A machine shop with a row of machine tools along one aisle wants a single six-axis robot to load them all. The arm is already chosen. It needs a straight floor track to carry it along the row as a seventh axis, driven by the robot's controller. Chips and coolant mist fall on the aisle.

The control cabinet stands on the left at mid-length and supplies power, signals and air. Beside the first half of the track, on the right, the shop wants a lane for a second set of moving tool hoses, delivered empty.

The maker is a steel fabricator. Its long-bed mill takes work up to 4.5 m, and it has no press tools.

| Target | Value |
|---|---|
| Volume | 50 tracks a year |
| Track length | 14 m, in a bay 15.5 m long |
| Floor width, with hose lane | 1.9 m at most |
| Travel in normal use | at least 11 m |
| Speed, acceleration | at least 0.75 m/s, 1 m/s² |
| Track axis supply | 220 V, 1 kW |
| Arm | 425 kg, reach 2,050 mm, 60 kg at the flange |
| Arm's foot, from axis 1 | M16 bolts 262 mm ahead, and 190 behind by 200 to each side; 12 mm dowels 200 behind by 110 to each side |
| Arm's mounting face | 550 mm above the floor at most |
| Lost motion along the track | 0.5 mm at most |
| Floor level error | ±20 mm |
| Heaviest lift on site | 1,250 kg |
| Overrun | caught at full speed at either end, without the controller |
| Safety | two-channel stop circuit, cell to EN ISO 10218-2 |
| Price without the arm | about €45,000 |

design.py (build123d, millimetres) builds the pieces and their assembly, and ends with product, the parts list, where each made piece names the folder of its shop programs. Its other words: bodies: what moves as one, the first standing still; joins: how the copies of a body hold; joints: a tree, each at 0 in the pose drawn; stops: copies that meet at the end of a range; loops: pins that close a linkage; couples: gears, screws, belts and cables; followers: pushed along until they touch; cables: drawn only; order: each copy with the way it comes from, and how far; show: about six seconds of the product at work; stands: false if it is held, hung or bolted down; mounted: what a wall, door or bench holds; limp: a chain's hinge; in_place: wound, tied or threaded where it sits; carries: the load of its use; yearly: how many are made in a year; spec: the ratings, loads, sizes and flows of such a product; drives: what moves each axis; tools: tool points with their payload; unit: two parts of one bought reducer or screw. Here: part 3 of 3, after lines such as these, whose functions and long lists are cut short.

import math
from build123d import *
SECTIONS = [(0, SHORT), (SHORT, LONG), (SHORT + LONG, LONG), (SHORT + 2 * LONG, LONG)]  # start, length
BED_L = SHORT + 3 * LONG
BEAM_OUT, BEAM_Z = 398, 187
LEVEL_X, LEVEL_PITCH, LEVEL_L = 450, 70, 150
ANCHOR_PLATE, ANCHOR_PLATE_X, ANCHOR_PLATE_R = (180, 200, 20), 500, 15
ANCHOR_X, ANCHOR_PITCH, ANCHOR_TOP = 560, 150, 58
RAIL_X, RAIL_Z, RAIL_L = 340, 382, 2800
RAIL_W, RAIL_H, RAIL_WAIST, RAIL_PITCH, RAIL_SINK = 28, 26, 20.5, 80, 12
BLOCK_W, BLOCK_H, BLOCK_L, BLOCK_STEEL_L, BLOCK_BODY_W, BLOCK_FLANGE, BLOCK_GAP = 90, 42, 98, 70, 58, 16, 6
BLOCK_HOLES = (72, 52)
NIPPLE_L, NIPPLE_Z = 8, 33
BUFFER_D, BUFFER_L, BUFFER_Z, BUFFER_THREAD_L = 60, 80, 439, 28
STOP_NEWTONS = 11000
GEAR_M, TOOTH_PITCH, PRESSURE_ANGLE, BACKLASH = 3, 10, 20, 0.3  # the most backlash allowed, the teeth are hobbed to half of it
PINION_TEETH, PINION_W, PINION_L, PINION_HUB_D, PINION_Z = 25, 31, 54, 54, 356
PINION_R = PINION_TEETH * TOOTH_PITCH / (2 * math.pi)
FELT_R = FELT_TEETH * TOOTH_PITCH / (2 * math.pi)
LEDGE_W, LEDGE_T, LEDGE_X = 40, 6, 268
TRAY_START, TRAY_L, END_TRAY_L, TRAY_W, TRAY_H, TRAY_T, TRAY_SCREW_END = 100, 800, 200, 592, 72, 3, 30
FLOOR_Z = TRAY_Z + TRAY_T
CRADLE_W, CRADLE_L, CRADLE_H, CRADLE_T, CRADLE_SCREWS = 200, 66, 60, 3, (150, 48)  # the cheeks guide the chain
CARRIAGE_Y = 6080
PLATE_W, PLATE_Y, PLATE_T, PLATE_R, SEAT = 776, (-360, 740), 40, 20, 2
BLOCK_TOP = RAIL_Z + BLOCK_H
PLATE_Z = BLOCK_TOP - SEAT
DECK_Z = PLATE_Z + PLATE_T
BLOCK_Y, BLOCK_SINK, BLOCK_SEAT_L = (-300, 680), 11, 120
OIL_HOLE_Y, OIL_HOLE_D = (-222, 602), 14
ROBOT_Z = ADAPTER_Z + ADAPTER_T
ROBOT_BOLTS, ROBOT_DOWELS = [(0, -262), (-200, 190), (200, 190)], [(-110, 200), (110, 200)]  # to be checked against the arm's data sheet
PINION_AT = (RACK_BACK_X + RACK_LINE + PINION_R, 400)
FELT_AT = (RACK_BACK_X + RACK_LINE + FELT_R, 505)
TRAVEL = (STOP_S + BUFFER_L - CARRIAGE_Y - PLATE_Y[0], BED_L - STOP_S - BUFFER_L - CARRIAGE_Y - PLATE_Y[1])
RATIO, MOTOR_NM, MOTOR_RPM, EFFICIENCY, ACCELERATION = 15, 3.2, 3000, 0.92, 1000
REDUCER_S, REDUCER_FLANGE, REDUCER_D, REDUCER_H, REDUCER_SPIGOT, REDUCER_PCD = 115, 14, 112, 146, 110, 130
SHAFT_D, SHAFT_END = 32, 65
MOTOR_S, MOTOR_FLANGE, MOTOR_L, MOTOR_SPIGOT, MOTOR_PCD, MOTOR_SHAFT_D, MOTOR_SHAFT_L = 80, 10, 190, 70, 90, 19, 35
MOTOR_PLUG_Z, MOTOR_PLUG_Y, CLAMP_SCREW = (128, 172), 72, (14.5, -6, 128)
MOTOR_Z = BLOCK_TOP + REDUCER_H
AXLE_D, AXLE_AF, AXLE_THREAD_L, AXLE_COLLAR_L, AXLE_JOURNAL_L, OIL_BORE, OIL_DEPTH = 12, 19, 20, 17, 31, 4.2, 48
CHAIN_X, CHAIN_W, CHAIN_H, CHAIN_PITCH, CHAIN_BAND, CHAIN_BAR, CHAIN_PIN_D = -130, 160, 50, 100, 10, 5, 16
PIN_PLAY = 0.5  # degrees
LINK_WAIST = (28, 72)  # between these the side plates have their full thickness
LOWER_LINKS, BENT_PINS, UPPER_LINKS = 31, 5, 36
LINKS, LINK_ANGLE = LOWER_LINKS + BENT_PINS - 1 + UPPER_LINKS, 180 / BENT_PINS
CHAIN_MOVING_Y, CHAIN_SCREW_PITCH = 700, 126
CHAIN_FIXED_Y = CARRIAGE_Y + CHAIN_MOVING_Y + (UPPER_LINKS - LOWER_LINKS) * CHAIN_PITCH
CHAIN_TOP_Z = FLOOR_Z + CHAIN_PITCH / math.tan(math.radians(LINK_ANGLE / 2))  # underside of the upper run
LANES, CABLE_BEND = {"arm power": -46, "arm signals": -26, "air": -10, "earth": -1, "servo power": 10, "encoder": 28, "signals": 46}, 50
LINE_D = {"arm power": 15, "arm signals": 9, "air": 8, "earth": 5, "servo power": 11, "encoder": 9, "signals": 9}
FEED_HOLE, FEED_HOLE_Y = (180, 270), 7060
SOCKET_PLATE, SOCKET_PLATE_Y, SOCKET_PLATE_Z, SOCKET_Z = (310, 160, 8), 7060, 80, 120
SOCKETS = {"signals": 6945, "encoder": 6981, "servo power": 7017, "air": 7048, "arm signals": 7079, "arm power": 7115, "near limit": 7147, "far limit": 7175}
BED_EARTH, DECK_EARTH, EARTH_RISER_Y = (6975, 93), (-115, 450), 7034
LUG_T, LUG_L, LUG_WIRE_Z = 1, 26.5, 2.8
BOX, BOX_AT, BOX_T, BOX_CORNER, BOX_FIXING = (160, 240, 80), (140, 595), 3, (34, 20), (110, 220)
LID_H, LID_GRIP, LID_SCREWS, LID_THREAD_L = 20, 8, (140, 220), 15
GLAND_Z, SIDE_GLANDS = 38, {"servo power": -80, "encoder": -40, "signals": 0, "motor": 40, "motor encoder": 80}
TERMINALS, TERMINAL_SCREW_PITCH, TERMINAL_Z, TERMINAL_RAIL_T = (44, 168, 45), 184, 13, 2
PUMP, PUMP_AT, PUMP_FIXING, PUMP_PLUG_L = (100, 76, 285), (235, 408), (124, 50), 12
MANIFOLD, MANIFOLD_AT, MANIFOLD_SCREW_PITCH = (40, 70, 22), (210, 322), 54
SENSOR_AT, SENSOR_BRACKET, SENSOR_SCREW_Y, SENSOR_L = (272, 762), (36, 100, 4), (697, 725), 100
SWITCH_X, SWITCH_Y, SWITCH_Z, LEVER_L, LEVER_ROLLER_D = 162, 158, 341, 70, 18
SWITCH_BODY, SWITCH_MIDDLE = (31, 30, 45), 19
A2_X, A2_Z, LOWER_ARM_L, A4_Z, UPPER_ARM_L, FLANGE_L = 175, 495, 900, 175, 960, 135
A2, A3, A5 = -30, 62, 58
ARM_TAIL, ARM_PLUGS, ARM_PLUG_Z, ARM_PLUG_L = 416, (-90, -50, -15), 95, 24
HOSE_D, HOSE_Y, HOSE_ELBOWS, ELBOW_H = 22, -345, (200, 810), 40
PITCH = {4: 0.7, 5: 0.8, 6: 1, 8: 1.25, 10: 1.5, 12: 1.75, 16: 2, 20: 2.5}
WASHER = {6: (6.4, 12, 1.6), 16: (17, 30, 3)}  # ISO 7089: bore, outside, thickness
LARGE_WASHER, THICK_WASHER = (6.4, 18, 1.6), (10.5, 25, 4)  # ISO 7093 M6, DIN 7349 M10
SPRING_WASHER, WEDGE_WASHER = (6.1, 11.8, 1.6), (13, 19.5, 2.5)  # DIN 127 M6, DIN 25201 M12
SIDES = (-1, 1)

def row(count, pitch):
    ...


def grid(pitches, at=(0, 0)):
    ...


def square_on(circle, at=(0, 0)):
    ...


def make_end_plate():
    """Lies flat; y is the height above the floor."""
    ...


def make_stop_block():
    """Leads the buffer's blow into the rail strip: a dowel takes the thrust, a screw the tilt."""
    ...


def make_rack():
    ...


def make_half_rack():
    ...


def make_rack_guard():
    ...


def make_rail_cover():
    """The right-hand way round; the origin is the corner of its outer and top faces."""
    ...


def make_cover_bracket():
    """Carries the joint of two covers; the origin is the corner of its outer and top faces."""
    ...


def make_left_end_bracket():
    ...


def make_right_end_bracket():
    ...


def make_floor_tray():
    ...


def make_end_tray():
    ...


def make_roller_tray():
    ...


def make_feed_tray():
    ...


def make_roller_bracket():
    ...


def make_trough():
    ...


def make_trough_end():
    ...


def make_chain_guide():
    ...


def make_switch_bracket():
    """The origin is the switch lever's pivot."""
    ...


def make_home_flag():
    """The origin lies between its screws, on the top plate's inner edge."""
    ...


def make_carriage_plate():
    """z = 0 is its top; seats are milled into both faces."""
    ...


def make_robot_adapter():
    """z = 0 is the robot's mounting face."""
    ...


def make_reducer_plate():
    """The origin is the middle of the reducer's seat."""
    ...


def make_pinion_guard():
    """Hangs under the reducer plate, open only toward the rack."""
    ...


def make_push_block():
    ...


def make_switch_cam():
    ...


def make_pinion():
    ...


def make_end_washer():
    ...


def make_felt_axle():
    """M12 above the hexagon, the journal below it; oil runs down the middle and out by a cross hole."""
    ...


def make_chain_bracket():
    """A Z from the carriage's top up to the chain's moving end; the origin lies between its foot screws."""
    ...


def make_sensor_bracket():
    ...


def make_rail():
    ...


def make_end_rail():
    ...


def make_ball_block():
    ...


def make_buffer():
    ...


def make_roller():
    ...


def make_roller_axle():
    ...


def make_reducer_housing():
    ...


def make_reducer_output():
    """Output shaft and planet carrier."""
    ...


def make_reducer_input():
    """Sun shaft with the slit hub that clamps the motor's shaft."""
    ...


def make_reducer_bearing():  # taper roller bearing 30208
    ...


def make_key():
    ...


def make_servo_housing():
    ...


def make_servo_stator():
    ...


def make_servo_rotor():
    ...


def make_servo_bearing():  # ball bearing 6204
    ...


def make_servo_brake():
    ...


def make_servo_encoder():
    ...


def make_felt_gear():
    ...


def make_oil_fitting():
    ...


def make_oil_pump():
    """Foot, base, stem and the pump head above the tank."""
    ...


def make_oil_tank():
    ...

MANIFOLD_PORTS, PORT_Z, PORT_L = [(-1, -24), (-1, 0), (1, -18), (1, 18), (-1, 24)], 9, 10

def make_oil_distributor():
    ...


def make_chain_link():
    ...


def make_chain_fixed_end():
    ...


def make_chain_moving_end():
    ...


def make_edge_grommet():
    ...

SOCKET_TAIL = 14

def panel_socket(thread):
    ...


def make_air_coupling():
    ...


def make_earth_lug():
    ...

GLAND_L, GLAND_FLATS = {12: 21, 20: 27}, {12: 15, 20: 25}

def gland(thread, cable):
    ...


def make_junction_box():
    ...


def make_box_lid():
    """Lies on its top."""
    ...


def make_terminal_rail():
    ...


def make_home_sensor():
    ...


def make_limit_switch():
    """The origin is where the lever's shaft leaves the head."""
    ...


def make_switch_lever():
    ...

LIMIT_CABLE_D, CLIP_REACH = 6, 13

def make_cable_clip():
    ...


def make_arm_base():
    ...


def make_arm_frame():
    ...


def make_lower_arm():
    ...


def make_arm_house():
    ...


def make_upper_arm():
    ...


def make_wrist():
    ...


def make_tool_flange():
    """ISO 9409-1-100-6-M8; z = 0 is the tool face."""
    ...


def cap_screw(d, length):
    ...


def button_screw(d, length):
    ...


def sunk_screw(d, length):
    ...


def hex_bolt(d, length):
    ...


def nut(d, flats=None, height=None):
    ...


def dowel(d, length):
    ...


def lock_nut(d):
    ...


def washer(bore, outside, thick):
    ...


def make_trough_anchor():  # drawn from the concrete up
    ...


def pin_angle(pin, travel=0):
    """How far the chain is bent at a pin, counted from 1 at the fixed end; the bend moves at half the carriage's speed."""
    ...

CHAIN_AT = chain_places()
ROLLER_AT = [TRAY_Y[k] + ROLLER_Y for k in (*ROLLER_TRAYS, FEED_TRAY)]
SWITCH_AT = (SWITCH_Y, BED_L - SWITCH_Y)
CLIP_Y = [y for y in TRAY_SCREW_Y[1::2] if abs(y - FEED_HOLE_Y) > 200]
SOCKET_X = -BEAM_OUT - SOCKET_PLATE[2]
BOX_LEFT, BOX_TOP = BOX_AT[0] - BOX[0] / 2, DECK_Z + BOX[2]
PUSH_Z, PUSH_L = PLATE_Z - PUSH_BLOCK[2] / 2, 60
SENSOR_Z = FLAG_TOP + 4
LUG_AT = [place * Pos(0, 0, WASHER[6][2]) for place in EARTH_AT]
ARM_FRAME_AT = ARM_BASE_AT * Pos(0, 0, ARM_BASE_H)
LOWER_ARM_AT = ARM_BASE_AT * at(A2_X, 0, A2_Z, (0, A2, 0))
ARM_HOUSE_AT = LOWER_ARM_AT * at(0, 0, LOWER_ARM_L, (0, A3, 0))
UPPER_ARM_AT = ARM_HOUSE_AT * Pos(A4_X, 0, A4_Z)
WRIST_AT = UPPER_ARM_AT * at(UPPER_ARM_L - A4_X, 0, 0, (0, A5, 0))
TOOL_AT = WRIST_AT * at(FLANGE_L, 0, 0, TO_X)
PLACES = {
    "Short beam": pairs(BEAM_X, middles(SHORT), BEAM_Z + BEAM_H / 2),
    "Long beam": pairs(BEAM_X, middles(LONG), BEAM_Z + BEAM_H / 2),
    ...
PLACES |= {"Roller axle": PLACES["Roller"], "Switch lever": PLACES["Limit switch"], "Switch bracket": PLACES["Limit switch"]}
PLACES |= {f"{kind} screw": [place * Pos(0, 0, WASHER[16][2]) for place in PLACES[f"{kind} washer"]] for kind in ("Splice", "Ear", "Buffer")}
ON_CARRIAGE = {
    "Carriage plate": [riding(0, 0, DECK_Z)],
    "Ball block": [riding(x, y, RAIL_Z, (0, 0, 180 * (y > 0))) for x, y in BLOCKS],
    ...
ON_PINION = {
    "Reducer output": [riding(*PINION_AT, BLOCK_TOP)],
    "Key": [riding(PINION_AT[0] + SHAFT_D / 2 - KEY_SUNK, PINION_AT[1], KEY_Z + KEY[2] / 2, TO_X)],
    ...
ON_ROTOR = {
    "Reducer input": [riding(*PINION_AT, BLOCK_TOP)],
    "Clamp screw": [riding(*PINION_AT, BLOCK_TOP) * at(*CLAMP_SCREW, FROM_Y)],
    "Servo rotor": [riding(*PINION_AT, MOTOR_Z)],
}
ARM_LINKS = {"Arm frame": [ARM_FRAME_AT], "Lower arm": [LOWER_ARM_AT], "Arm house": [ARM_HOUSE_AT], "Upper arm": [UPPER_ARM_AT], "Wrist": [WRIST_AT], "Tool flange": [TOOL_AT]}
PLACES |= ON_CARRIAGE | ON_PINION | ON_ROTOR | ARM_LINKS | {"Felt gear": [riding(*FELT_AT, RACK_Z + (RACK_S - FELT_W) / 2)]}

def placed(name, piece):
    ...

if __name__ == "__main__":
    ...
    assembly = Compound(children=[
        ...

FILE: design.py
        *placed("End plate", make_end_plate()),  # End plate
        *placed("Ear washer", washer(*WASHER[16])),  # Ear washer
        *placed("Ear nut", nut(16)),  # Ear nut
        *placed("Stop block", make_stop_block()),  # Stop block
        *placed("Stop dowel", dowel(12, 28)),  # Stop dowel
        *placed("Stop screw", cap_screw(8, 50)),  # Stop screw
        *placed("Buffer", make_buffer()),  # Buffer
        *placed("Buffer washer", washer(*WASHER[16])),  # Buffer washer
        *placed("Rail", make_rail()),  # Rail
        *placed("End rail", make_end_rail()),  # End rail
        *placed("Rail screw", cap_screw(8, 25)),  # Rail screw
        *placed("Rack", make_rack()),  # Rack
        *placed("Half rack", make_half_rack()),  # Half rack
        *placed("Rack screw", cap_screw(8, 30)),  # Rack screw
        *placed("Rack pin", dowel(8, 40)),  # Rack pin
        *placed("Rack guard", make_rack_guard()),  # Rack guard
        *placed("Guard screw", button_screw(5, 10)),  # Guard screw
        *placed("Rail cover", make_rail_cover()),  # Rail cover
        *placed("Cover side screw", button_screw(5, 10)),  # Cover side screw
        *placed("Cover top screw", button_screw(5, 10)),  # Cover top screw
        *placed("Cover bracket", make_cover_bracket()),  # Cover bracket
        *placed("Bracket screw", sunk_screw(5, 16)),  # Bracket screw
        *placed("Left end bracket", make_left_end_bracket()),  # Left end bracket
        *placed("Right end bracket", make_right_end_bracket()),  # Right end bracket
        *placed("End bracket screw", cap_screw(5, 20)),  # End bracket screw
        *placed("Floor tray", make_floor_tray()),  # Floor tray
        *placed("Roller tray", make_roller_tray()),  # Roller tray
        *placed("Feed tray", make_feed_tray()),  # Feed tray
        *placed("End tray", make_end_tray()),  # End tray
        *placed("Tray screw", button_screw(5, 8)),  # Tray screw
        *placed("Cable clip", make_cable_clip()),  # Cable clip
        *placed("Clip screw", button_screw(5, 10)),  # Clip screw
        *placed("Edge grommet", make_edge_grommet()),  # Edge grommet
        *placed("Roller bracket", make_roller_bracket()),  # Roller bracket
        *placed("Roller bracket screw", button_screw(5, 16)),  # Roller bracket screw
        *placed("Roller bracket nut", lock_nut(5)),  # Roller bracket nut
        *placed("Roller", make_roller()),  # Roller
        *placed("Roller screw", cap_screw(6, 12)),  # Roller screw
        *placed("Limit switch", make_limit_switch()),  # Limit switch
        *placed("Switch screw", cap_screw(4, 35)),  # Switch screw
        *placed("Home flag", make_home_flag()),  # Home flag
        *placed("Hanger screw", cap_screw(5, 16)),  # Hanger screw
        *placed("Flag screw", cap_screw(5, 12)),  # Flag screw
        *placed("Power socket", panel_socket(25)),  # Power socket
        *placed("Signal socket", panel_socket(25)),  # Signal socket
        *placed("Limit socket", panel_socket(16)),  # Limit socket
        *placed("Air coupling", make_air_coupling()),  # Air coupling
        *placed("Trough", make_trough()),  # Trough
        *placed("Trough end", make_trough_end()),  # Trough end
        *placed("Chain guide", make_chain_guide()),  # Chain guide
        *placed("Trough anchor", make_trough_anchor()),  # Trough anchor
        *placed("Chain fixed end", make_chain_fixed_end()),  # Chain fixed end
        *placed("Chain link", make_chain_link()),  # Chain link
        *placed("Fixed end screw", cap_screw(6, 16)),  # Fixed end screw
        *placed("Fixed end nut", lock_nut(6)),  # Fixed end nut
        *placed("Earth washer", washer(*WASHER[6])),  # Earth washer
        *placed("Earth lug", make_earth_lug()),  # Earth lug
        *placed("Earth lock washer", washer(*SPRING_WASHER)),  # Earth lock washer
        *placed("Earth screw", cap_screw(6, 12)),  # Earth screw
        *placed("Roller axle", make_roller_axle()),  # Roller axle
        *placed("Switch lever", make_switch_lever()),  # Switch lever
        *placed("Switch bracket", make_switch_bracket()),  # Switch bracket
        *placed("Splice screw", cap_screw(16, 60)),  # Splice screw
        *placed("Ear screw", cap_screw(16, 60)),  # Ear screw
        *placed("Buffer screw", cap_screw(16, 90)),  # Buffer screw
        *placed("Carriage plate", make_carriage_plate()),  # Carriage plate
        *placed("Ball block", make_ball_block()),  # Ball block
        *placed("Block screw", cap_screw(10, 40)),  # Block screw
        *placed("Robot adapter", make_robot_adapter()),  # Robot adapter
        *placed("Adapter dowel", dowel(12, 28)),  # Adapter dowel
        *placed("Adapter screw", cap_screw(16, 50)),  # Adapter screw
        *placed("Robot dowel", dowel(12, 28)),  # Robot dowel
        *placed("Robot washer", washer(*WASHER[16])),  # Robot washer
        *placed("Robot bolt", hex_bolt(16, 60)),  # Robot bolt
        *placed("Arm base", make_arm_base()),  # Arm base
        *placed("Reducer plate", make_reducer_plate()),  # Reducer plate
        *placed("Reducer plate washer", washer(*THICK_WASHER)),  # Reducer plate washer
        *placed("Reducer plate screw", cap_screw(10, 60)),  # Reducer plate screw
        *placed("Push block", make_push_block()),  # Push block
        *placed("Push block screw", cap_screw(8, 30)),  # Push block screw
        *placed("Push screw", hex_bolt(8, PUSH_L)),  # Push screw
        *placed("Push nut", nut(8)),  # Push nut
        *placed("Switch cam", make_switch_cam()),  # Switch cam
        *placed("Cam screw", cap_screw(8, 35)),  # Cam screw
        *placed("Reducer housing", make_reducer_housing()),  # Reducer housing
        *placed("Reducer bearing", make_reducer_bearing()),  # Reducer bearing
        *placed("Reducer screw", cap_screw(8, 30)),  # Reducer screw
        *placed("Servo housing", make_servo_housing()),  # Servo housing
        *placed("Servo stator", make_servo_stator()),  # Servo stator
        *placed("Servo bearing", make_servo_bearing()),  # Servo bearing
        *placed("Servo brake", make_servo_brake()),  # Servo brake
        *placed("Servo encoder", make_servo_encoder()),  # Servo encoder
        *placed("Servo screw", cap_screw(6, 20)),  # Servo screw
        *placed("Felt axle", make_felt_axle()),  # Felt axle
        *placed("Felt washer", washer(*LARGE_WASHER)),  # Felt washer
        *placed("Felt lock washer", washer(*SPRING_WASHER)),  # Felt lock washer
        *placed("Felt screw", cap_screw(6, 12)),  # Felt screw
        *placed("Pinion guard", make_pinion_guard()),  # Pinion guard
        *placed("Pinion guard screw", button_screw(5, 10)),  # Pinion guard screw
        *placed("Oil fitting", make_oil_fitting()),  # Oil fitting
        *placed("Oil pump", make_oil_pump()),  # Oil pump
        *placed("Oil tank", make_oil_tank()),  # Oil tank
        *placed("Oil distributor", make_oil_distributor()),  # Oil distributor
        *placed("Distributor screw", cap_screw(6, 35)),  # Distributor screw
        *placed("Chain bracket", make_chain_bracket()),  # Chain bracket
        *placed("Chain moving end", make_chain_moving_end()),  # Chain moving end
        *placed("Moving end screw", cap_screw(6, 16)),  # Moving end screw
        *placed("Moving end nut", lock_nut(6)),  # Moving end nut
        *placed("Sensor bracket", make_sensor_bracket()),  # Sensor bracket
        *placed("Home sensor", make_home_sensor()),  # Home sensor
        *placed("Sensor nut", nut(18, 24, 4)),  # Sensor nut
        *placed("Deck screw", cap_screw(6, 12)),  # Deck screw
        *placed("Junction box", make_junction_box()),  # Junction box
        *placed("Terminal rail", make_terminal_rail()),  # Terminal rail
        *placed("Terminal screw", cap_screw(6, 10)),  # Terminal screw
        *placed("Box lid", make_box_lid()),  # Box lid
        *placed("Lid screw", cap_screw(6, 20)),  # Lid screw
        *placed("Large gland", gland(20, 11.2)),  # Large gland
        *placed("Large gland nut", nut(20, 26, 5)),  # Large gland nut
        *placed("Small gland", gland(12, 5.2)),  # Small gland
        *placed("Small gland nut", nut(12, 18, 5)),  # Small gland nut
        *placed("Reducer output", make_reducer_output()),  # Reducer output
        *placed("Key", make_key()),  # Key
        *placed("Pinion", make_pinion()),  # Pinion
        *placed("End washer", make_end_washer()),  # End washer
        *placed("Pinion lock washer", washer(*WEDGE_WASHER)),  # Pinion lock washer
        *placed("Pinion screw", cap_screw(12, 30)),  # Pinion screw
        *placed("Reducer input", make_reducer_input()),  # Reducer input
        *placed("Clamp screw", cap_screw(5, 16)),  # Clamp screw
        *placed("Servo rotor", make_servo_rotor()),  # Servo rotor
        *placed("Arm frame", make_arm_frame()),  # Arm frame
        *placed("Lower arm", make_lower_arm()),  # Lower arm
        *placed("Arm house", make_arm_house()),  # Arm house
        *placed("Upper arm", make_upper_arm()),  # Upper arm
        *placed("Wrist", make_wrist()),  # Wrist
        *placed("Tool flange", make_tool_flange()),  # Tool flange
        *placed("Felt gear", make_felt_gear()),  # Felt gear
    ])


# ==== Product

def copies(*names, where=lambda p: True):
    return [f"{name}-{k}" for name in names for k, place in enumerate(PLACES[name], 1) if where(place.position)]


def spot(copy):
    name, _, k = copy.rpartition("-")
    return PLACES[name][int(k) - 1].position


def nearest(copy, among):
    return min(among, key=lambda other: (spot(other) - spot(copy)).length)


def within(start, size):
    return lambda p: start < p.Y < start + size


def made(material, finish, *names):
    return {name: {"folder": name.lower().replace(" ", "_"), "material": material, "finish": finish} for name in names}


def unit(name, material, finish, grams, *threads, **more):
    return {"bought": name, "material": material, "finish": finish, "grams": grams, **({"threads": list(threads)} if threads else {}), **more}


def thread(male, d, start, end, pitch=None):
    return {"male": male, "d": d, "pitch": pitch or PITCH[d], "from": list(start), "to": list(end)}


def standard(finish, sizes):
    return {name: {"bought": size, "finish": finish} for size, names in sizes.items() for name in names}


def welds(number, start, size):
    """MAG fillet welds of one section."""
    here = within(start, size)
    beams, rungs = copies("Short beam", "Long beam", where=here), copies("Cross member", where=here)
    flats, feet, gussets = copies("Rack shelf", "Top plate", where=here), copies("Foot", where=here), copies("Shelf gusset", where=here)
    seams = [(a, b) for a in beams for b in (*rungs, f"Splice flange-{2 * number - 1}", f"Splice flange-{2 * number}")]
    seams += [(a, b) for a in copies("Short ledge", "Long ledge", where=here) for b in rungs]
    seams += [(a, nearest(a, beams)) for a in flats + feet + gussets + copies("Socket plate", where=here)]
    seams += [(a, nearest(a, flats)) for a in gussets + copies("Rail strip", where=here)]
    seams += [(a, nearest(a, among)) for a in feet for among in (rungs, copies("Sole", where=here))]
    return [[a, b, "weld"] for a, b in seams]


ABOVE, BELOW, RIGHT, LEFT, FAR, NEAR = (0, 0, 1), (0, 0, -1), (1, 0, 0), (-1, 0, 0), (0, 1, 0), (0, -1, 0)


def put(names, way=ABOVE, travel=60):
    return {"put": names, "from": way, "travel": travel}


def each(*names, way=ABOVE, travel=60, where=lambda p: True):
    return [put(found, way, travel) for name in names if (found := copies(name, where=where))]


def in_turns(names, way=ABOVE, travel=60):
    """Pieces that butt against each other, one after the other."""
    return [put([name], way, travel) for name in sorted(names, key=lambda name: spot(name).Y)]


def slid_in(names, groups=()):
    """Pushed along the bed from its nearer end, the innermost first; those in groups bring what is built onto them."""
    names = sorted(names, key=lambda name: abs(spot(name).Y - BED_L / 2))
    return [put([f"@{name.lower()}" if name in groups else name], FAR if spot(name).Y > BED_L / 2 else NEAR, min(spot(name).Y, BED_L - spot(name).Y) + TRAY_L / 2) for name in names]


def from_sides(name, travel=60, where=lambda p: True):
    return [put(copies(name, where=lambda p: p.X * way[0] > 0 and where(p)), way, travel) for way in (LEFT, RIGHT)]


def from_ends(*names, ways=(NEAR, FAR), travel=70):
    return [put(copies(name, where=lambda p: (p.Y > BED_L / 2) == far), way, travel) for name in names for far, way in enumerate(ways)]


def weldment(number, start, size):
    here = within(start, size)
    beams = copies("Short beam", "Long beam", where=here)
    return {"group": f"weldment {number}", "steps": [
        {"put": beams[:1]}, *each("Cross member", way=BELOW, where=here), put(beams[1:]),
        put([f"Splice flange-{2 * number - 1}"], NEAR), put([f"Splice flange-{2 * number}"], FAR),
        *from_sides("Foot", where=here), *from_sides("Sole", 110, here), *each("Socket plate", way=LEFT, where=here),
        *each("Short ledge", "Long ledge", travel=180, where=here),
        *in_turns(copies("Rack shelf", "Top plate", where=here)), *in_turns(copies("Rail strip", where=here)), *each("Shelf gusset", way=RIGHT, where=here)]}


def on_feet(number, start, size):
    """The painted weldment gets its dowels and levelling feet while it hangs on the crane."""
    here = within(start, size)
    return {"group": f"section {number}", "steps": [
        {"put": [f"@weldment {number}"]},
        *each("Splice dowel", way=NEAR, where=within(start, size / 2)), *each("Splice dowel", way=FAR, where=within(start + size / 2, size / 2)),
        *each("Lock nut", "Levelling screw", travel=160, where=here), *each("Levelling nut", "Anchor plate", way=BELOW, travel=90, where=here)]}


def roller_unit(k, tray_copy):
    here = within(spot(tray_copy).Y - TRAY_L / 2, TRAY_L)
    return {"group": tray_copy.lower(), "steps": [
        {"put": [tray_copy]}, put([f"Roller bracket-{k}"]), *each("Roller bracket screw", way=BELOW, where=here), *each("Roller bracket nut", where=here),
        put([f"Roller axle-{k}", f"Roller-{k}"]), put([f"Roller screw-{2 * k - 1}"], LEFT, 20), put([f"Roller screw-{2 * k}"], RIGHT, 20)]}


def earthing(k):
    return [f"Earth {name}-{k}" for name in ("washer", "lug", "lock washer", "screw")]


def bed_point(x, y, z, way):
    return ["bed", [x, y, z], way]


def deck_point(x, y, z, way):
    return ["carriage", [x, CARRIAGE_Y + y, z], way]


def link_point(body, place, point, way):
    return [body, list((place * Pos(*point)).position), direction(place, way)]


def direction(place, way):
    return list((place * Pos(*way)).position - place.position)


def cable(d, finish, *points):
    return {"d": d, "finish": finish, "through": list(points)}


def through_chain(line):
    """From its socket up through the feed tray, and along its lane of the chain to the moving end."""
    x, y, low = CHAIN_X + LANES[line], SOCKETS.get(line, EARTH_RISER_Y), FLOOR_Z + CHAIN_H / 2
    return [bed_point(SOCKET_X + SOCKET_TAIL, y, SOCKET_Z, RIGHT), bed_point(x - CABLE_BEND, y, SOCKET_Z, RIGHT), bed_point(x, y, SOCKET_Z + CABLE_BEND, ABOVE),
            bed_point(x, y + CABLE_BEND, low, FAR), bed_point(x, CHAIN_FIXED_Y - CHAIN_PITCH / 2, low, FAR),
            *[link_point(f"chain link {k}", CHAIN_AT[k], (LANES[line], CHAIN_PITCH / 2, 0), FAR) for k in PINS],
            deck_point(x, CHAIN_MOVING_Y - LINK_WAIST[1], CHAIN_TOP_Z + CHAIN_H / 2, NEAR)]


def into_box(line):
    y, z = BOX_AT[1] + SIDE_GLANDS[line], DECK_Z + GLAND_Z
    return [deck_point(BOX_LEFT - GLAND_L[20] - 5, y, z, RIGHT), deck_point(BOX_AT[0] - TERMINALS[0] / 2, y, z, RIGHT)]


def to_motor(line, plug_z):
    y, z = BOX_AT[1] + SIDE_GLANDS[line], DECK_Z + GLAND_Z
    return [deck_point(BOX_AT[0] - TERMINALS[0] / 2, y, z, LEFT), deck_point(BOX_LEFT - GLAND_L[20] - 2, y, z, LEFT), deck_point(BOX_LEFT - 80, y, z + 55, ABOVE),
            deck_point(CHAIN_X, y - 30, MOTOR_Z + plug_z - 10, (-1, -0.5, 0.2)), deck_point(PINION_AT[0], PINION_AT[1] + MOTOR_PLUG_Y, MOTOR_Z + plug_z, NEAR)]


def limit_cable(line, switch_y, sign):
    """From a switch along the clips in the channel's right corner, and down through the feed tray."""
    x, z, way, y = LEDGE_X - CLIP_REACH, FLOOR_Z + LIMIT_CABLE_D / 2 + 1.2, (0, sign, 0), SOCKETS[line]
    plug = (SWITCH_X + SWITCH_BODY[0] / 2, switch_y, SWITCH_Z - SWITCH_BODY[2] - 16)
    clips = [clip for clip in CLIP_Y[::sign] if sign * (y - clip) > 0]
    drop = CHAIN_X + FEED_HOLE[0] / 2 - 14
    return cable(LIMIT_CABLE_D, "black rubber", bed_point(*plug, BELOW), bed_point(x, switch_y + sign * 140, z, way), *[bed_point(x, clip, z, way) for clip in clips],
                 bed_point(x, y - sign * 100, z, way), bed_point(x - 100, y, z, LEFT), bed_point(drop + 28, y, z + 10, LEFT), bed_point(drop, y, z - 18, BELOW), bed_point(drop - 70, y, SOCKET_Z - 6, LEFT),
                 bed_point(SOCKET_X + SOCKET_TAIL, y, SOCKET_Z, LEFT))


def oil_line(port, *points):
    s, y = MANIFOLD_PORTS[port]
    return cable(4, "white plastic", deck_point(MANIFOLD_AT[0] + s * (MANIFOLD[0] / 2 + PORT_L), MANIFOLD_AT[1] + y, OIL_Z, (s, 0, 0)), *points)


def to_block(side, end):
    """Down through the carriage plate to a block's oil fitting."""
    x, y, s = side * RAIL_X, OIL_HOLE_Y[end], SIDES[end]
    return [deck_point(x, y - s * 24, OIL_Z + 12, (0, s, 0)), deck_point(x, y, DECK_Z - 3, BELOW), deck_point(x, y, PLATE_Z + 10, BELOW),
            deck_point(x, BLOCK_Y[end] - s * (BLOCK_L / 2 + NIPPLE_L), RAIL_Z + NIPPLE_Z, (0, s, 0))]


def run(distance, arm_from, arm_to):

    def seconds(gone):
        if gone > distance / 2:
            return 2 * seconds(distance / 2) - seconds(distance - gone)
        ramp = min(gone, SPEED ** 2 / (2 * ACCELERATION))
        return math.sqrt(2 * ramp / ACCELERATION) + (gone - ramp) / SPEED

    steps = []
    for gone in range(SHOW_STEP, distance + 1, SHOW_STEP):
        share = (1 - math.cos(math.pi * gone / distance)) / 2
        rising = LOWER_LINKS + 1 - gone // SHOW_STEP
        pins = {f"chain pin {k}": pin_angle(k, -gone) - pin_angle(k) for k in (*range(1, rising + 1), rising + BENT_PINS)}
        arm = pose([round(a + (b - a) * share, 1) for a, b in zip(arm_from, arm_to)])
        steps.append({"move": {"track": -gone, **arm, **pins}, "seconds": round(seconds(gone) - seconds(gone - SHOW_STEP), 4), "steady": True})
    return steps


def pose(angles):
    return {f"axis {k}": angle for k, angle in enumerate(angles, 1)}


SHOW_STEP = 2 * CHAIN_PITCH
OVER_PICK, PICK, OVER_PLACE, PLACE = (-92, 30, -45, 0, 15, 0), (-92, 75, -58, 0, -17, 90), (92, 30, -55, 90, -20, 0), (92, 78, -62, 0, -16, -90)
SPEED = round(MOTOR_RPM / 60 / RATIO * PINION_TEETH * TOOTH_PITCH)
OIL_Z = DECK_Z + PORT_Z
WHITE, ARM_WHITE, BLACK, ZINC = "#dddfd5 paint", "#d8d6c8 paint", "blackened steel", "zinc steel"
S235, DC01 = "mild steel S235", "steel DC01"
GUIDE = "profile rail and carriage 30, flanged, rails butt-jointed, 38.7 kN"
REDUCER = "planetary reducer, frame 115, 15 to 1, 200 N m"
SERVO = "AC servo motor, frame 80, 220 V 1000 W, 3.2 N m, 3000 rpm, with 24 V brake and absolute encoder"
ARM = "six-axis industrial robot arm with its servo motors, 60 kg, 2050 reach (ABB IRB 4600)"
SWITCH = "roller lever limit switch, EN 50047 fixing, spring return, 2 positively opening NC contacts, 24 V 3 A"
ROLLER = "conveyor roller 32 x 190 on ball bearings, axle tapped M6"
CHAIN = "energy chain 160 x 50, pitch 100, bend radius 160, with end brackets and strain-relief clamps"
ENCLOSURE = "die-cast aluminium enclosure 240 x 160 x 100, IP66, with lid seal and earth screws, drilled for the glands"
LUBRICATOR = "electric oil pump with tank, 24 V 20 W"
ARM_AXES = [  # name, on, moves, place, axis, the maker's range, pose, rated N m, degrees a second
    ("axis 1", "carriage", "arm frame", ARM_FRAME_AT, ABOVE, (-180, 180), 0, 2500, 175),
    ("axis 2", "arm frame", "lower arm", LOWER_ARM_AT * Pos(0, -80, 0), FAR, (-90, 150), A2, 4500, 175),
    ("axis 3", "lower arm", "arm house", ARM_HOUSE_AT * Pos(0, -120, 0), FAR, (-180, 75), A3, 2000, 175),
    ("axis 4", "arm house", "upper arm", UPPER_ARM_AT * Pos(-30, 0, 0), RIGHT, (-400, 400), 0, 200, 250),
    ("axis 5", "upper arm", "wrist", WRIST_AT, FAR, (-125, 120), A5, 200, 250),
    ("axis 6", "wrist", "tool flange", TOOL_AT * Pos(0, 0, -30), ABOVE, (-400, 400), 0, 105, 360)]

THRUST = round(MOTOR_NM * RATIO * EFFICIENCY * 1000 / PINION_R, -2)
ROLLER_BEDS = copies("Roller tray", "Feed tray")
ROLLERS, PINS = range(1, len(ROLLER_AT) + 1), range(1, LINKS + 1)

product = {
    "name": "Robot seventh axis floor track",
    "yearly": 50,
    "pieces": {
        **made(S235, WHITE, "Short beam", "Long beam", "Cross member", "Splice flange", "Rack shelf", "Top plate", "Rail strip", "Shelf gusset", "Short ledge", "Long ledge",
               "Foot", "Sole", "Socket plate", "End plate", "Cover bracket", "Left end bracket", "Right end bracket", "Carriage plate", "Robot adapter"),
        **made(DC01, WHITE, "Rack guard", "Rail cover", "Floor tray", "Roller tray", "Feed tray", "End tray", "Roller bracket", "Pinion guard"),
        "Anchor plate": {"folder": "anchor_plate", "material": S235, "finish": "#4a4944 paint",
                         "threads": [thread(False, 20, (LEVEL_X - ANCHOR_PLATE_X, y, ANCHOR_PLATE[2]), (LEVEL_X - ANCHOR_PLATE_X, y, 0)) for y in row(2, LEVEL_PITCH)]},
        **made(DC01, "#4f5256 paint", "Trough", "Trough end", "Chain guide"),
        **made(S235, ZINC, "Stop block", "Switch bracket", "Home flag", "Push block", "Switch cam", "Chain bracket", "Sensor bracket"),
        **made(S235, BLACK, "Reducer plate"),
        **made("steel C45", BLACK, "Rack", "Half rack", "End washer"),
        **made("alloy steel 42CrMo4", BLACK, "Pinion"),
        **made("free-cutting steel 11SMnPb30", BLACK, "Felt axle"),
        "Rail": unit(GUIDE, "bearing steel", "ground steel", 12500),
        "End rail": unit(GUIDE, "bearing steel", "ground steel", 12150),
        "Ball block": unit(GUIDE, "bearing steel", "ground steel", 1090, *[thread(False, 10, (x, y, BLOCK_H), (x, y, BLOCK_H - BLOCK_FLANGE)) for x, y in grid(BLOCK_HOLES)]),
        "Buffer": unit("cellular polyurethane end buffer 60 x 80, 200 J, with a steel base tapped M16", "polyurethane", "black rubber", 200, thread(False, 16, (0, 0, 0), (0, 0, BUFFER_THREAD_L))),
        # Both kinds of anchor are drawn and weighed without their length in the concrete
        "Floor anchor": unit("resin anchor stud M16", "steel", "#8a8468 steel", 90, thread(True, 16, (0, 0, 0), (0, 0, ANCHOR_TOP))),
        "Anchor nut": unit("flange nut DIN6923 M16", "steel", "#8a8468 steel", 45, thread(False, 16, (0, 0, 0), (0, 0, 16))),
        "Trough anchor": unit("hammer-set concrete anchor 6 x 35, mushroom head", "steel", ZINC, 4),
        "Roller": unit(ROLLER, "steel", ZINC, 280),
        "Roller axle": unit(ROLLER, "steel", ZINC, 170, *[thread(False, 6, (0, 0, s * (CRADLE_W / 2 - CRADLE_T)), (0, 0, s * (CRADLE_W / 2 - CRADLE_T - 14))) for s in SIDES]),
        "Reducer housing": unit(REDUCER, "steel", "dark grey paint", 3600, *[thread(False, 6, (x, y, REDUCER_H), (x, y, REDUCER_H - 14)) for x, y in square_on(MOTOR_PCD)]),
        "Reducer bearing": unit(REDUCER, "bearing steel", "ground steel", 420),
        "Reducer output": unit(REDUCER, "alloy steel 42CrMo4", "ground steel", 2400, thread(False, 12, (0, 0, -SHAFT_END), (0, 0, 28 - SHAFT_END))),
        "Reducer input": unit(REDUCER, "alloy steel 42CrMo4", "ground steel", 420, thread(False, 5, (CLAMP_SCREW[0], 1, CLAMP_SCREW[2]), (CLAMP_SCREW[0], 14, CLAMP_SCREW[2]))),
        "Key": unit("parallel key DIN6885 A 10 x 8 x 40, steel C45", "steel C45", "steel", 24),
        "Servo housing": unit(SERVO, "aluminium", "black paint", 950),
        "Servo stator": unit(SERVO, "electrical steel", "copper", 1400),
        "Servo rotor": unit(SERVO, "steel", "ground steel", 1000),
        "Servo bearing": unit(SERVO, "bearing steel", "ground steel", 105),
        "Servo brake": unit(SERVO, "steel", BLACK, 480),
        "Servo encoder": unit(SERVO, "aluminium", "green plastic", 90),
        "Felt gear": unit("felt lubricating pinion, module 3, 18 teeth, left hand", "felt", "#b8a67c felt", 30),
        "Oil fitting": unit("push-in fitting M5 for 4 mm tube", "brass", "nickel", 5, thread(True, 5, (0, 0, 0), (0, 0, -4))),
        "Oil pump": unit(LUBRICATOR, "aluminium", "grey paint", 1800),
        "Oil tank": unit(LUBRICATOR, "PA6", "#b5482e plastic", 120),
        "Oil distributor": unit("oil distributor, five metered outlets", "aluminium", "aluminium", 190),
        **{name: unit(CHAIN, "PA6-GF30", "black plastic", 160) for name in ("Chain fixed end", "Chain link", "Chain moving end")},
        "Edge grommet": unit("edge grommet strip for 3 mm sheet", "rubber EPDM", "black rubber", 25),
        "Cable clip": unit("nylon P-clip for 6 mm cable", "PA6", "black plastic", 1),
        **{name: unit(kind, "brass", "nickel", grams, thread(True, d, (0, 0, 0), (0, 0, -SOCKET_TAIL), 1.5)) for name, kind, d, grams in (
            ("Power socket", "keyed panel socket M23 power, 630 V 30 A", 25, 90), ("Signal socket", "keyed panel socket M23 signal, 17 pins, 125 V 7 A", 25, 80),
            ("Limit socket", "keyed panel socket M12 A, 4 pins, 250 V 4 A", 16, 25), ("Air coupling", "bulkhead coupling for 8 mm air hose", 16, 30))},
        "Limit switch": unit(SWITCH, "zinc", "black paint", 220),
        "Switch lever": unit(SWITCH, "stainless steel 304", "steel", 50),
        "Home sensor": unit("inductive proximity sensor M18, NPN, 8 mm, 24 V 0.3 W", "brass", "nickel", 70, thread(True, 18, (0, 0, 6), (0, 0, SENSOR_L - 14), 1)),
        "Sensor nut": unit("sensor nut M18 x 1", "brass", "nickel", 8, thread(False, 18, (0, 0, 0), (0, 0, 4), 1)),
        "Junction box": unit(ENCLOSURE, "aluminium", "light grey paint", 1250, *[thread(False, 6, (x, y, BOX[2]), (x, y, BOX[2] - LID_THREAD_L)) for x, y in grid(LID_SCREWS)],
                             *[thread(False, 6, (0, y, TERMINAL_Z), (0, y, BOX_T)) for y in row(2, TERMINAL_SCREW_PITCH)]),
        "Box lid": unit(ENCLOSURE, "aluminium", "light grey paint", 490),
        "Earth lug": unit("insulated ring cable lug M6 for 6 mm2", "copper, tinned", "tin", 2),
        "Terminal rail": unit("terminal blocks with an earth block, on a top-hat rail, 800 V 32 A", "PA6", "grey plastic", 320),
        **{f"{size} gland": unit(f"cable gland M{d} x 1.5, nylon, IP68", "PA6", "light grey plastic", d / 2, thread(True, d, (0, 0, 0), (0, 0, -9), 1.5)) for size, d in (("Large", 20), ("Small", 12))},
        **{f"{size} gland nut": unit(f"gland locknut M{d} x 1.5, nylon", "PA6", "light grey plastic", d / 10, thread(False, d, (0, 0, 0), (0, 0, 5), 1.5)) for size, d in (("Large", 20), ("Small", 12))},
        **{name: unit(ARM, "aluminium", ARM_WHITE, kg * 1000) for name, kg in (("Arm base", 95), ("Arm frame", 140), ("Lower arm", 80), ("Arm house", 70), ("Upper arm", 30), ("Wrist", 8))},
        "Tool flange": unit(ARM, "steel", BLACK, 2000),
        "Felt washer": unit("large or penny washer ISO7093 M6, 18 x 1.6, zinc steel", "steel", ZINC, 3),
        "Reducer plate washer": unit("thick washer DIN7349 M10, 25 x 4", "steel", BLACK, 13),
        "Pinion lock washer": unit("wedge-locking washer pair M12", "steel", ZINC, 3),
        **{name: unit("spring lock washer M6, DIN 127 B, 6.1 x 11.8 x 1.6", "steel", ZINC, 1) for name in ("Felt lock washer", "Earth lock washer")},  # drawn pressed flat
        # Black socket screws are class 12.9; in tapped holes they are set with thread glue.
        **standard(BLACK, {
            "ISO4017 M20x150": ["Levelling screw"],
            "ISO4032 M20": ["Levelling nut", "Lock nut"],
            "ISO7089 M16": ["Splice washer", "Ear washer", "Buffer washer", "Robot washer"],
            "ISO4032 M16": ["Splice nut", "Ear nut"],
            "ISO4762 M16x60": ["Splice screw", "Ear screw"],
            "ISO4762 M16x50": ["Adapter screw"],
            "ISO4017 M16x60": ["Robot bolt"],
            "ISO4762 M12x30": ["Pinion screw"],
            "ISO4762 M10x40": ["Block screw"],
            "ISO4762 M10x60": ["Reducer plate screw"],
            "ISO4762 M8x25": ["Rail screw"],
            "ISO4762 M8x30": ["Rack screw", "Reducer screw", "Push block screw"],
            "ISO4032 M8": ["Push nut"],
            "ISO4762 M6x12": ["Roller screw", "Deck screw", "Felt screw"],
            "ISO4762 M6x10": ["Terminal screw"],
            "ISO4762 M6x20": ["Servo screw", "Lid screw"],
            "ISO4762 M6x35": ["Distributor screw"],
            "ISO4762 M5x20": ["End bracket screw"],
            "ISO4762 M5x12": ["Flag screw"],
            "ISO4762 M5x16": ["Clamp screw", "Hanger screw"],
            "ISO4762 M16x90": ["Buffer screw"],
            "ISO4017 M8x60": ["Push screw"],
            "ISO4762 M8x50": ["Stop screw"],
            "ISO4762 M6x16": ["Fixed end screw", "Moving end screw"],
            "ISO4762 M4x35": ["Switch screw"],
            "ISO4762 M8x35": ["Cam screw"],
        }),
        **standard(ZINC, {
            "ISO7380 M5x10": ["Guard screw", "Cover side screw", "Cover top screw", "Clip screw", "Pinion guard screw"],
            "ISO7380 M5x8": ["Tray screw"],
            "ISO10642 M5x16": ["Bracket screw"],
            "ISO7380 M5x16": ["Roller bracket screw"],
            "ISO7040 M5": ["Roller bracket nut"],
            "ISO7040 M6": ["Fixed end nut", "Moving end nut"],
            "ISO4762 M6x12": ["Earth screw"],
            "ISO7089 M6": ["Earth washer"],
        }),
        **standard("ground steel", {
            "ISO2338 12x28": ["Splice dowel", "Adapter dowel", "Robot dowel", "Stop dowel"],
            "ISO2338 8x40": ["Rack pin"],
        }),
    },
    "bodies": {
        "bed": copies("Short beam"),
        "carriage": copies(*ON_CARRIAGE) + earthing(2),
        "pinion": copies(*ON_PINION),
        "rotor": copies(*ON_ROTOR),
        "felt gear": copies("Felt gear"),
        "near lever": ["Switch lever-1"],
        "far lever": ["Switch lever-2"],
        **{f"roller {k}": [f"Roller-{k}"] for k in ROLLERS},
        **{name.lower(): copies(name) for name in ARM_LINKS},
        **{f"chain link {k}": [f"Chain link-{k}"] for k in PINS},
    },
    "joins": [
        *[seam for number, section in enumerate(SECTIONS, 1) for seam in welds(number, *section)],
        # The fitter reams rack and shelf together once the rack is set; here each comes reamed
        *[[pin, nearest(pin, copies("Rack shelf")), "press"] for pin in copies("Rack pin")],
        *[[pin, flange, "press"] for pin, flange in zip(copies("Splice dowel"), copies("Splice flange")[1:])],
        *[[pin, nearest(pin, copies("Rail strip")), "press"] for pin in copies("Stop dowel")],
        *[[pin, "Carriage plate-1", "press"] for pin in copies("Adapter dowel")],
        *[[pin, "Robot adapter-1", "press"] for pin in copies("Robot dowel")],
        ["Trough end-1", "Trough-1", "weld"],
        ["Reducer input-1", "Servo rotor-1", "clamp"],
    ],
    "joints": [
        # From buffer to buffer; the switches trip about 90 before, and the controller stops short of them.
        {"name": "track", "type": "slide", "on": "bed", "moves": "carriage", "at": [-RAIL_X, CARRIAGE_Y, RAIL_Z + RAIL_H], "axis": FAR, "range": TRAVEL},
        {"name": "pinion", "type": "hinge", "on": "carriage", "moves": "pinion", "at": list(spot("Reducer output-1")), "axis": ABOVE},
        {"name": "rotor", "type": "hinge", "on": "carriage", "moves": "rotor", "at": list(spot("Servo rotor-1")), "axis": ABOVE},
        {"name": "felt gear", "type": "hinge", "on": "carriage", "moves": "felt gear", "at": list(spot("Felt gear-1")), "axis": ABOVE},
        *[{"name": name, "type": "hinge", "on": "bed", "moves": name, "at": [SWITCH_X, y, SWITCH_Z], "axis": axis, "range": [0, 70]}
          for name, y, axis in zip(("near lever", "far lever"), SWITCH_AT, (RIGHT, LEFT))],
        *[{"name": f"roller {k}", "type": "hinge", "on": "bed", "moves": f"roller {k}", "at": list(spot(f"Roller-{k}")), "axis": RIGHT} for k in ROLLERS],
        # The arm has its maker's whole ranges; the controller keeps it off carriage, bed and floor.
        *[{"name": name, "type": "hinge", "on": on, "moves": moves, "at": list(place.position), "axis": direction(place, axis), "range": [end - drawn for end in span]}
          for name, on, moves, place, axis, span, drawn, _, _ in ARM_AXES],
        *[{"name": f"chain pin {k}", "type": "hinge", "on": f"chain link {k - 1}" if k > 1 else "bed", "moves": f"chain link {k}", "at": list(CHAIN_AT[k].position), "axis": RIGHT,
           "range": [-PIN_PLAY - pin_angle(k) if k > 1 else 0, LINK_ANGLE + PIN_PLAY - pin_angle(k)], "limp": True} for k in PINS],
    ],
    "stops": [{"joint": "track", "at": end, "between": ["Carriage plate-1", buffer]} for end, buffer in zip(TRAVEL, ("Buffer-1", "Buffer-3"))],
    "couples": [
        {"follows": "pinion", "drive": "track", "ratio": math.degrees(1 / PINION_R), "between": ["Pinion-1", nearest("Pinion-1", copies("Rack"))]},
        {"follows": "felt gear", "drive": "track", "ratio": math.degrees(1 / FELT_R), "between": ["Felt gear-1", nearest("Felt gear-1", copies("Rack"))]},
        {"follows": "rotor", "drive": "pinion", "ratio": RATIO, "between": ["Reducer input-1", "Reducer output-1"], "unit": True},
    ],
    "followers": [{"joint": name, "between": [f"Switch lever-{k}", f"Switch cam-{k}"], "toward": -1} for k, name in enumerate(("near lever", "far lever"), 1)],
    "loops": [{"between": [f"chain link {LINKS}", "carriage"], "at": list(CHAIN_AT[-1].position), "axis": RIGHT}],
    "drives": [
        {"joint": "track", "by": ["Servo stator-1", "Servo rotor-1"], "rated": THRUST, "peak": 3 * THRUST, "speed": SPEED, "brake": True},
        *[{"joint": axis[0], "by": [f"{fixed}-1", f"{moving}-1"], "rated": axis[7], "peak": 2 * axis[7], "speed": axis[8], "brake": True}
          for axis, fixed, moving in zip(ARM_AXES, ("Arm base", *ARM_LINKS), ARM_LINKS)],
    ],
    "tools": [{"on": "Tool flange-1", "at": list(TOOL_AT.position), "payload_kg": 60}],
    # The control cabinet is left out; every line starts at the socket plate.
    # Supply rails:
    #   servo power   1 kW amplifier on 220 V behind a 10 A breaker; 5.5 A, 16.5 A peak; 4 x 1.5 mm2 and a brake pair, 30 A socket
    #   24 V          cabinet supply, fused 3 A: brake 0.5 A, oil pump 0.8 A, home sensor and limit switches 0.1 A
    #   5 V           amplifier's encoder port, 0.2 A
    #   arm power     the arm's own drive module, 25 A peak
    #   earth         each power cable has its earth core; the sockets' shells earth the bed, and a 6 mm2 lead bonds the carriage to it
    # Loads:
    #   motor, brake    amplifier and its brake relay: "servo power", junction box, motor lead
    #   encoder         amplifier's feedback input: "encoder", junction box, encoder lead
    #   oil pump        relay output: "signals", junction box, pump lead
    #   home sensor     NPN input: "signals", junction box, sensor lead
    #   limit switches  two NC contacts each, in both channels of the cabinet's stop circuit, which cuts all drives and drops the brakes
    #   arm             motors and brakes by "arm power", resolvers by "arm signals", tool air by "air"
    # Track and arm work inside the cell's fence, whose gate lies in the same stop circuit.
    "cables": [
        *[cable(LINE_D[line], finish, *through_chain(line), deck_point(x, ARM_TAIL + ARM_PLUG_L, ROBOT_Z + ARM_PLUG_Z, NEAR))
          for line, finish, x in zip(("arm power", "arm signals", "air"), ("black rubber", "black rubber", "blue plastic"), ARM_PLUGS)],
        cable(LINE_D["servo power"], "orange rubber", *through_chain("servo power"), *into_box("servo power")),
        cable(LINE_D["encoder"], "green rubber", *through_chain("encoder"), *into_box("encoder")),
        cable(LINE_D["signals"], "grey rubber", *through_chain("signals"), *into_box("signals")),
        cable(LINE_D["servo power"], "orange rubber", *to_motor("motor", MOTOR_PLUG_Z[0])),
        cable(LINE_D["encoder"], "green rubber", *to_motor("motor encoder", MOTOR_PLUG_Z[1])),
        cable(5, "grey rubber", deck_point(BOX_AT[0], BOX_AT[1] - TERMINALS[1] / 2, DECK_Z + GLAND_Z, NEAR), deck_point(BOX_AT[0], PUMP_AT[1] + 35, DECK_Z + GLAND_Z, NEAR),
              deck_point(PUMP_AT[0] - PUMP[0] / 2 - PUMP_PLUG_L, PUMP_AT[1], DECK_Z + GLAND_Z, RIGHT)),
        cable(5, "grey rubber", deck_point(BOX_AT[0], BOX_AT[1] + TERMINALS[1] / 2, DECK_Z + GLAND_Z, FAR), deck_point(BOX_AT[0], PLATE_Y[1], DECK_Z + GLAND_Z, FAR),
              deck_point(BOX_AT[0] + 30, PLATE_Y[1] + 28, DECK_Z + GLAND_Z + 4, RIGHT), deck_point(SENSOR_AT[0] - 28, SENSOR_AT[1], SENSOR_Z + SENSOR_L + 28, RIGHT),
              deck_point(*SENSOR_AT, SENSOR_Z + SENSOR_L, BELOW)),
        cable(LINE_D["earth"], "green plastic", link_point("bed", LUG_AT[0], (LUG_L, 0, LUG_WIRE_Z), RIGHT), bed_point(CABLE_BEND - BEAM_OUT, EARTH_RISER_Y, BED_EARTH[1], RIGHT),
              *through_chain("earth")[1:], deck_point(DECK_EARTH[0] - 4, DECK_EARTH[1] + 60, DECK_Z + 24, (0, -1, -0.9)), link_point("carriage", LUG_AT[1], (LUG_L, 0, LUG_WIRE_Z), LEFT)),
        limit_cable("near limit", SWITCH_AT[0], 1),
        limit_cable("far limit", SWITCH_AT[1], -1),
        cable(4, "white plastic", deck_point(MANIFOLD_AT[0], PUMP_AT[1] - PUMP[1] / 2, DECK_Z + 60, NEAR), deck_point(*MANIFOLD_AT, DECK_Z + MANIFOLD[2] + PORT_L, BELOW)),
        oil_line(0, deck_point(100, 289, OIL_Z, LEFT), deck_point(-290, 289, OIL_Z, LEFT), deck_point(-RAIL_X, 240, OIL_Z, NEAR), *to_block(-1, 0)),
        oil_line(1, deck_point(100, 295, OIL_Z, LEFT), deck_point(-290, 295, OIL_Z, LEFT), deck_point(-RAIL_X, 345, OIL_Z, FAR), *to_block(-1, 1)),
        oil_line(2, deck_point(RAIL_X, 220, OIL_Z, NEAR), *to_block(1, 0)),
        oil_line(3, deck_point(RAIL_X, 400, OIL_Z, FAR), *to_block(1, 1)),
        oil_line(4, deck_point(-120, FELT_AT[1], OIL_Z, LEFT), deck_point(FELT_AT[0] + 30, FELT_AT[1], OIL_Z, LEFT), deck_point(*FELT_AT, BLOCK_TOP + 16, BELOW)),
        cable(HOSE_D, "black rubber", link_point("arm frame", ARM_FRAME_AT, (110, -110, 75), (0.2, -1, 0)), link_point("arm frame", ARM_FRAME_AT, (150, -250, 95), (0.2, -1, 0.6)),
              link_point("arm frame", ARM_FRAME_AT, (A2_X, HOSE_Y - 25, 290), ABOVE), link_point("lower arm", LOWER_ARM_AT, (0, HOSE_Y, HOSE_ELBOWS[0] - ELBOW_H / 2), ABOVE)),
        cable(HOSE_D, "black rubber", link_point("lower arm", LOWER_ARM_AT, (0, HOSE_Y, HOSE_ELBOWS[1] + ELBOW_H / 2), ABOVE),
              link_point("lower arm", LOWER_ARM_AT, (40, HOSE_Y - 25, LOWER_ARM_L + 45), (0.6, 0, 0.8)),
              link_point("lower arm", LOWER_ARM_AT, (140, HOSE_Y + 40, LOWER_ARM_L + 55), (0.3, 0.8, -0.5)), link_point("arm house", ARM_HOUSE_AT, (200, -95, 90), (0, 1, 0))),
    ],
    "order": [
        *[weldment(number, *section) for number, section in enumerate(SECTIONS, 1)],
        *[on_feet(number, *section) for number, section in enumerate(SECTIONS, 1)],
        {"put": ["@section 1"]}, *[put([f"@section {number}"], FAR) for number in range(2, len(SECTIONS) + 1)],
        *each("Splice washer", "Splice screw", way=NEAR, travel=65), *each("Splice nut", way=FAR, travel=30), *each("Floor anchor", "Anchor nut"),
        *in_turns(copies("Rail", "End rail")), *each("Rail screw"), *[put([name], RIGHT) for name in earthing(1)],
        *[roller_unit(k, tray_copy) for k, tray_copy in enumerate(ROLLER_BEDS, 1)],
        *slid_in(copies("Floor tray", "End tray") + ROLLER_BEDS, ROLLER_BEDS),
        {"put": ["Edge grommet-1"], "in_place": "threaded"},  # a strip pushed onto the edge, drawn as a ring
        *each("Tray screw", "Cable clip", "Clip screw", travel=30),
        *in_turns(copies("Rack", "Half rack")), *each("Rack screw", "Rack pin", "Rack guard", "Guard screw"),
        *each("Switch bracket", "Home flag", "Hanger screw", "Flag screw", way=LEFT),
        *[put([f"Limit switch-{k}", f"Switch lever-{k}"]) for k in (1, 2)], *each("Switch screw", way=NEAR),
        *each("Power socket", "Signal socket", "Limit socket", "Air coupling", way=LEFT),
        *slid_in(copies("Ball block")),
        {"group": "carriage", "steps": [
            {"put": ["Carriage plate-1"]}, *each("Reducer plate", "Push block", "Push block screw", "Switch cam", "Cam screw", way=BELOW),
            *each("Reducer plate washer", "Reducer plate screw", travel=80), *each("Push nut", "Push screw", way=RIGHT),
            put(copies("Reducer housing", "Reducer bearing", "Reducer output", "Reducer input"), travel=130), *each("Reducer screw"), *each("Key", way=RIGHT, travel=20),
            *each("Pinion", "End washer", "Pinion lock washer", "Pinion screw", "Felt axle", "Felt gear", "Felt washer", "Felt lock washer", "Felt screw", way=BELOW), *each("Oil fitting"),
            *each("Pinion guard", "Pinion guard screw", way=BELOW, travel=80),
            put(copies("Servo housing", "Servo stator", "Servo rotor", "Servo bearing", "Servo brake", "Servo encoder")), *each("Servo screw"), *each("Clamp screw", way=NEAR)]},
        {"put": ["@carriage"], "path": [[15, 0, 0], [0, 0, 200]]},
        *each("Block screw", "Adapter dowel", "Robot adapter", "Adapter screw", "Robot dowel"),
        {"group": "box", "steps": [
            {"put": ["Junction box-1"]}, *each("Large gland", way=LEFT, travel=20), *each("Large gland nut", way=RIGHT, travel=15),
            put(["Small gland-1"], NEAR, 20), put(["Small gland nut-1"], FAR, 15), put(["Small gland-2"], FAR, 20), put(["Small gland nut-2"], NEAR, 15)]},
        put(["@box"]), put(copies("Oil pump", "Oil tank")), *each("Oil distributor", "Distributor screw", "Chain bracket", "Sensor bracket", "Terminal rail", "Terminal screw", "Deck screw", travel=90),
        *[put([name]) for name in earthing(2)],
        put(["Sensor nut-1"]), put(["Home sensor-1"], travel=110), put(["Sensor nut-2"], BELOW, 80),
        *each("Box lid", "Lid screw", travel=90),
        *each("Chain fixed end", "Fixed end screw"), *each("Fixed end nut", way=BELOW, travel=15),
        *[{"put": [link], "in_place": "opened"} for link in copies("Chain link", "Chain moving end")],  # the chain comes snapped together, and is laid in whole
        *each("Moving end screw"), *each("Moving end nut", way=BELOW, travel=15),
        *each("Stop dowel", "Stop block", "Stop screw", travel=110),
        *from_ends("End plate", "Ear washer", "Ear screw"), *from_ends("Ear nut", ways=(FAR, NEAR), travel=30),
        *each("Buffer", travel=120), *each("Left end bracket", "Right end bracket"), *from_ends("Buffer washer", "Buffer screw", "End bracket screw"),
        *from_sides("Cover bracket", 100), *from_sides("Bracket screw"), *each("Rail cover", travel=260), *from_sides("Cover side screw"), *each("Cover top screw"),
        {"group": "first trough", "steps": [{"put": ["Trough-1"]}, put(["Trough end-1"], NEAR)]},
        put(["@first trough"]), put(copies("Trough")[1:]), *each("Chain guide", "Trough anchor", travel=130),
        put(copies("Arm base", *ARM_LINKS), travel=400),
        *[{"put": [f"{name}-{k}"], "path": [[0, 0, 65], [x, y / 4, 0] if x else [0, y, 0]]} for name in ("Robot washer", "Robot bolt") for k, (x, y) in enumerate(ROBOT_BOLTS, 1)],
    ],
    "show": [
        {"move": pose(PICK), "seconds": 1},
        {"move": pose(OVER_PICK), "seconds": 0.6},
        *run(3600, OVER_PICK, OVER_PLACE),
        {"move": pose(PLACE), "seconds": 0.8},
    ],
    "stands": False,
    "mounted": copies("Floor anchor", "Anchor plate", "Trough anchor", "Trough"),  # plates and troughs only stand on the concrete, held by their anchors
    "carries": [{"on": ["Tool flange-1"], "newtons": 600}],
    "spec": {
        "grams": 4_065_000,
        "volts": 220,
        "watts": 1000,  # the track's motor; the arm has its own supply
        "loads": [{"on": "Stop block-1", "newtons": STOP_NEWTONS, "way": NEAR, "at": list(spot("Buffer-1"))}],
        "flows": [{"of": "oil", "bar": 0.5, "in": list(spot("Oil fitting-1")), "out": list(spot("Felt axle-1") + (0, 4, AXLE_THREAD_L - OIL_DEPTH + OIL_BORE)), "bore": 1.5}],
    },
}
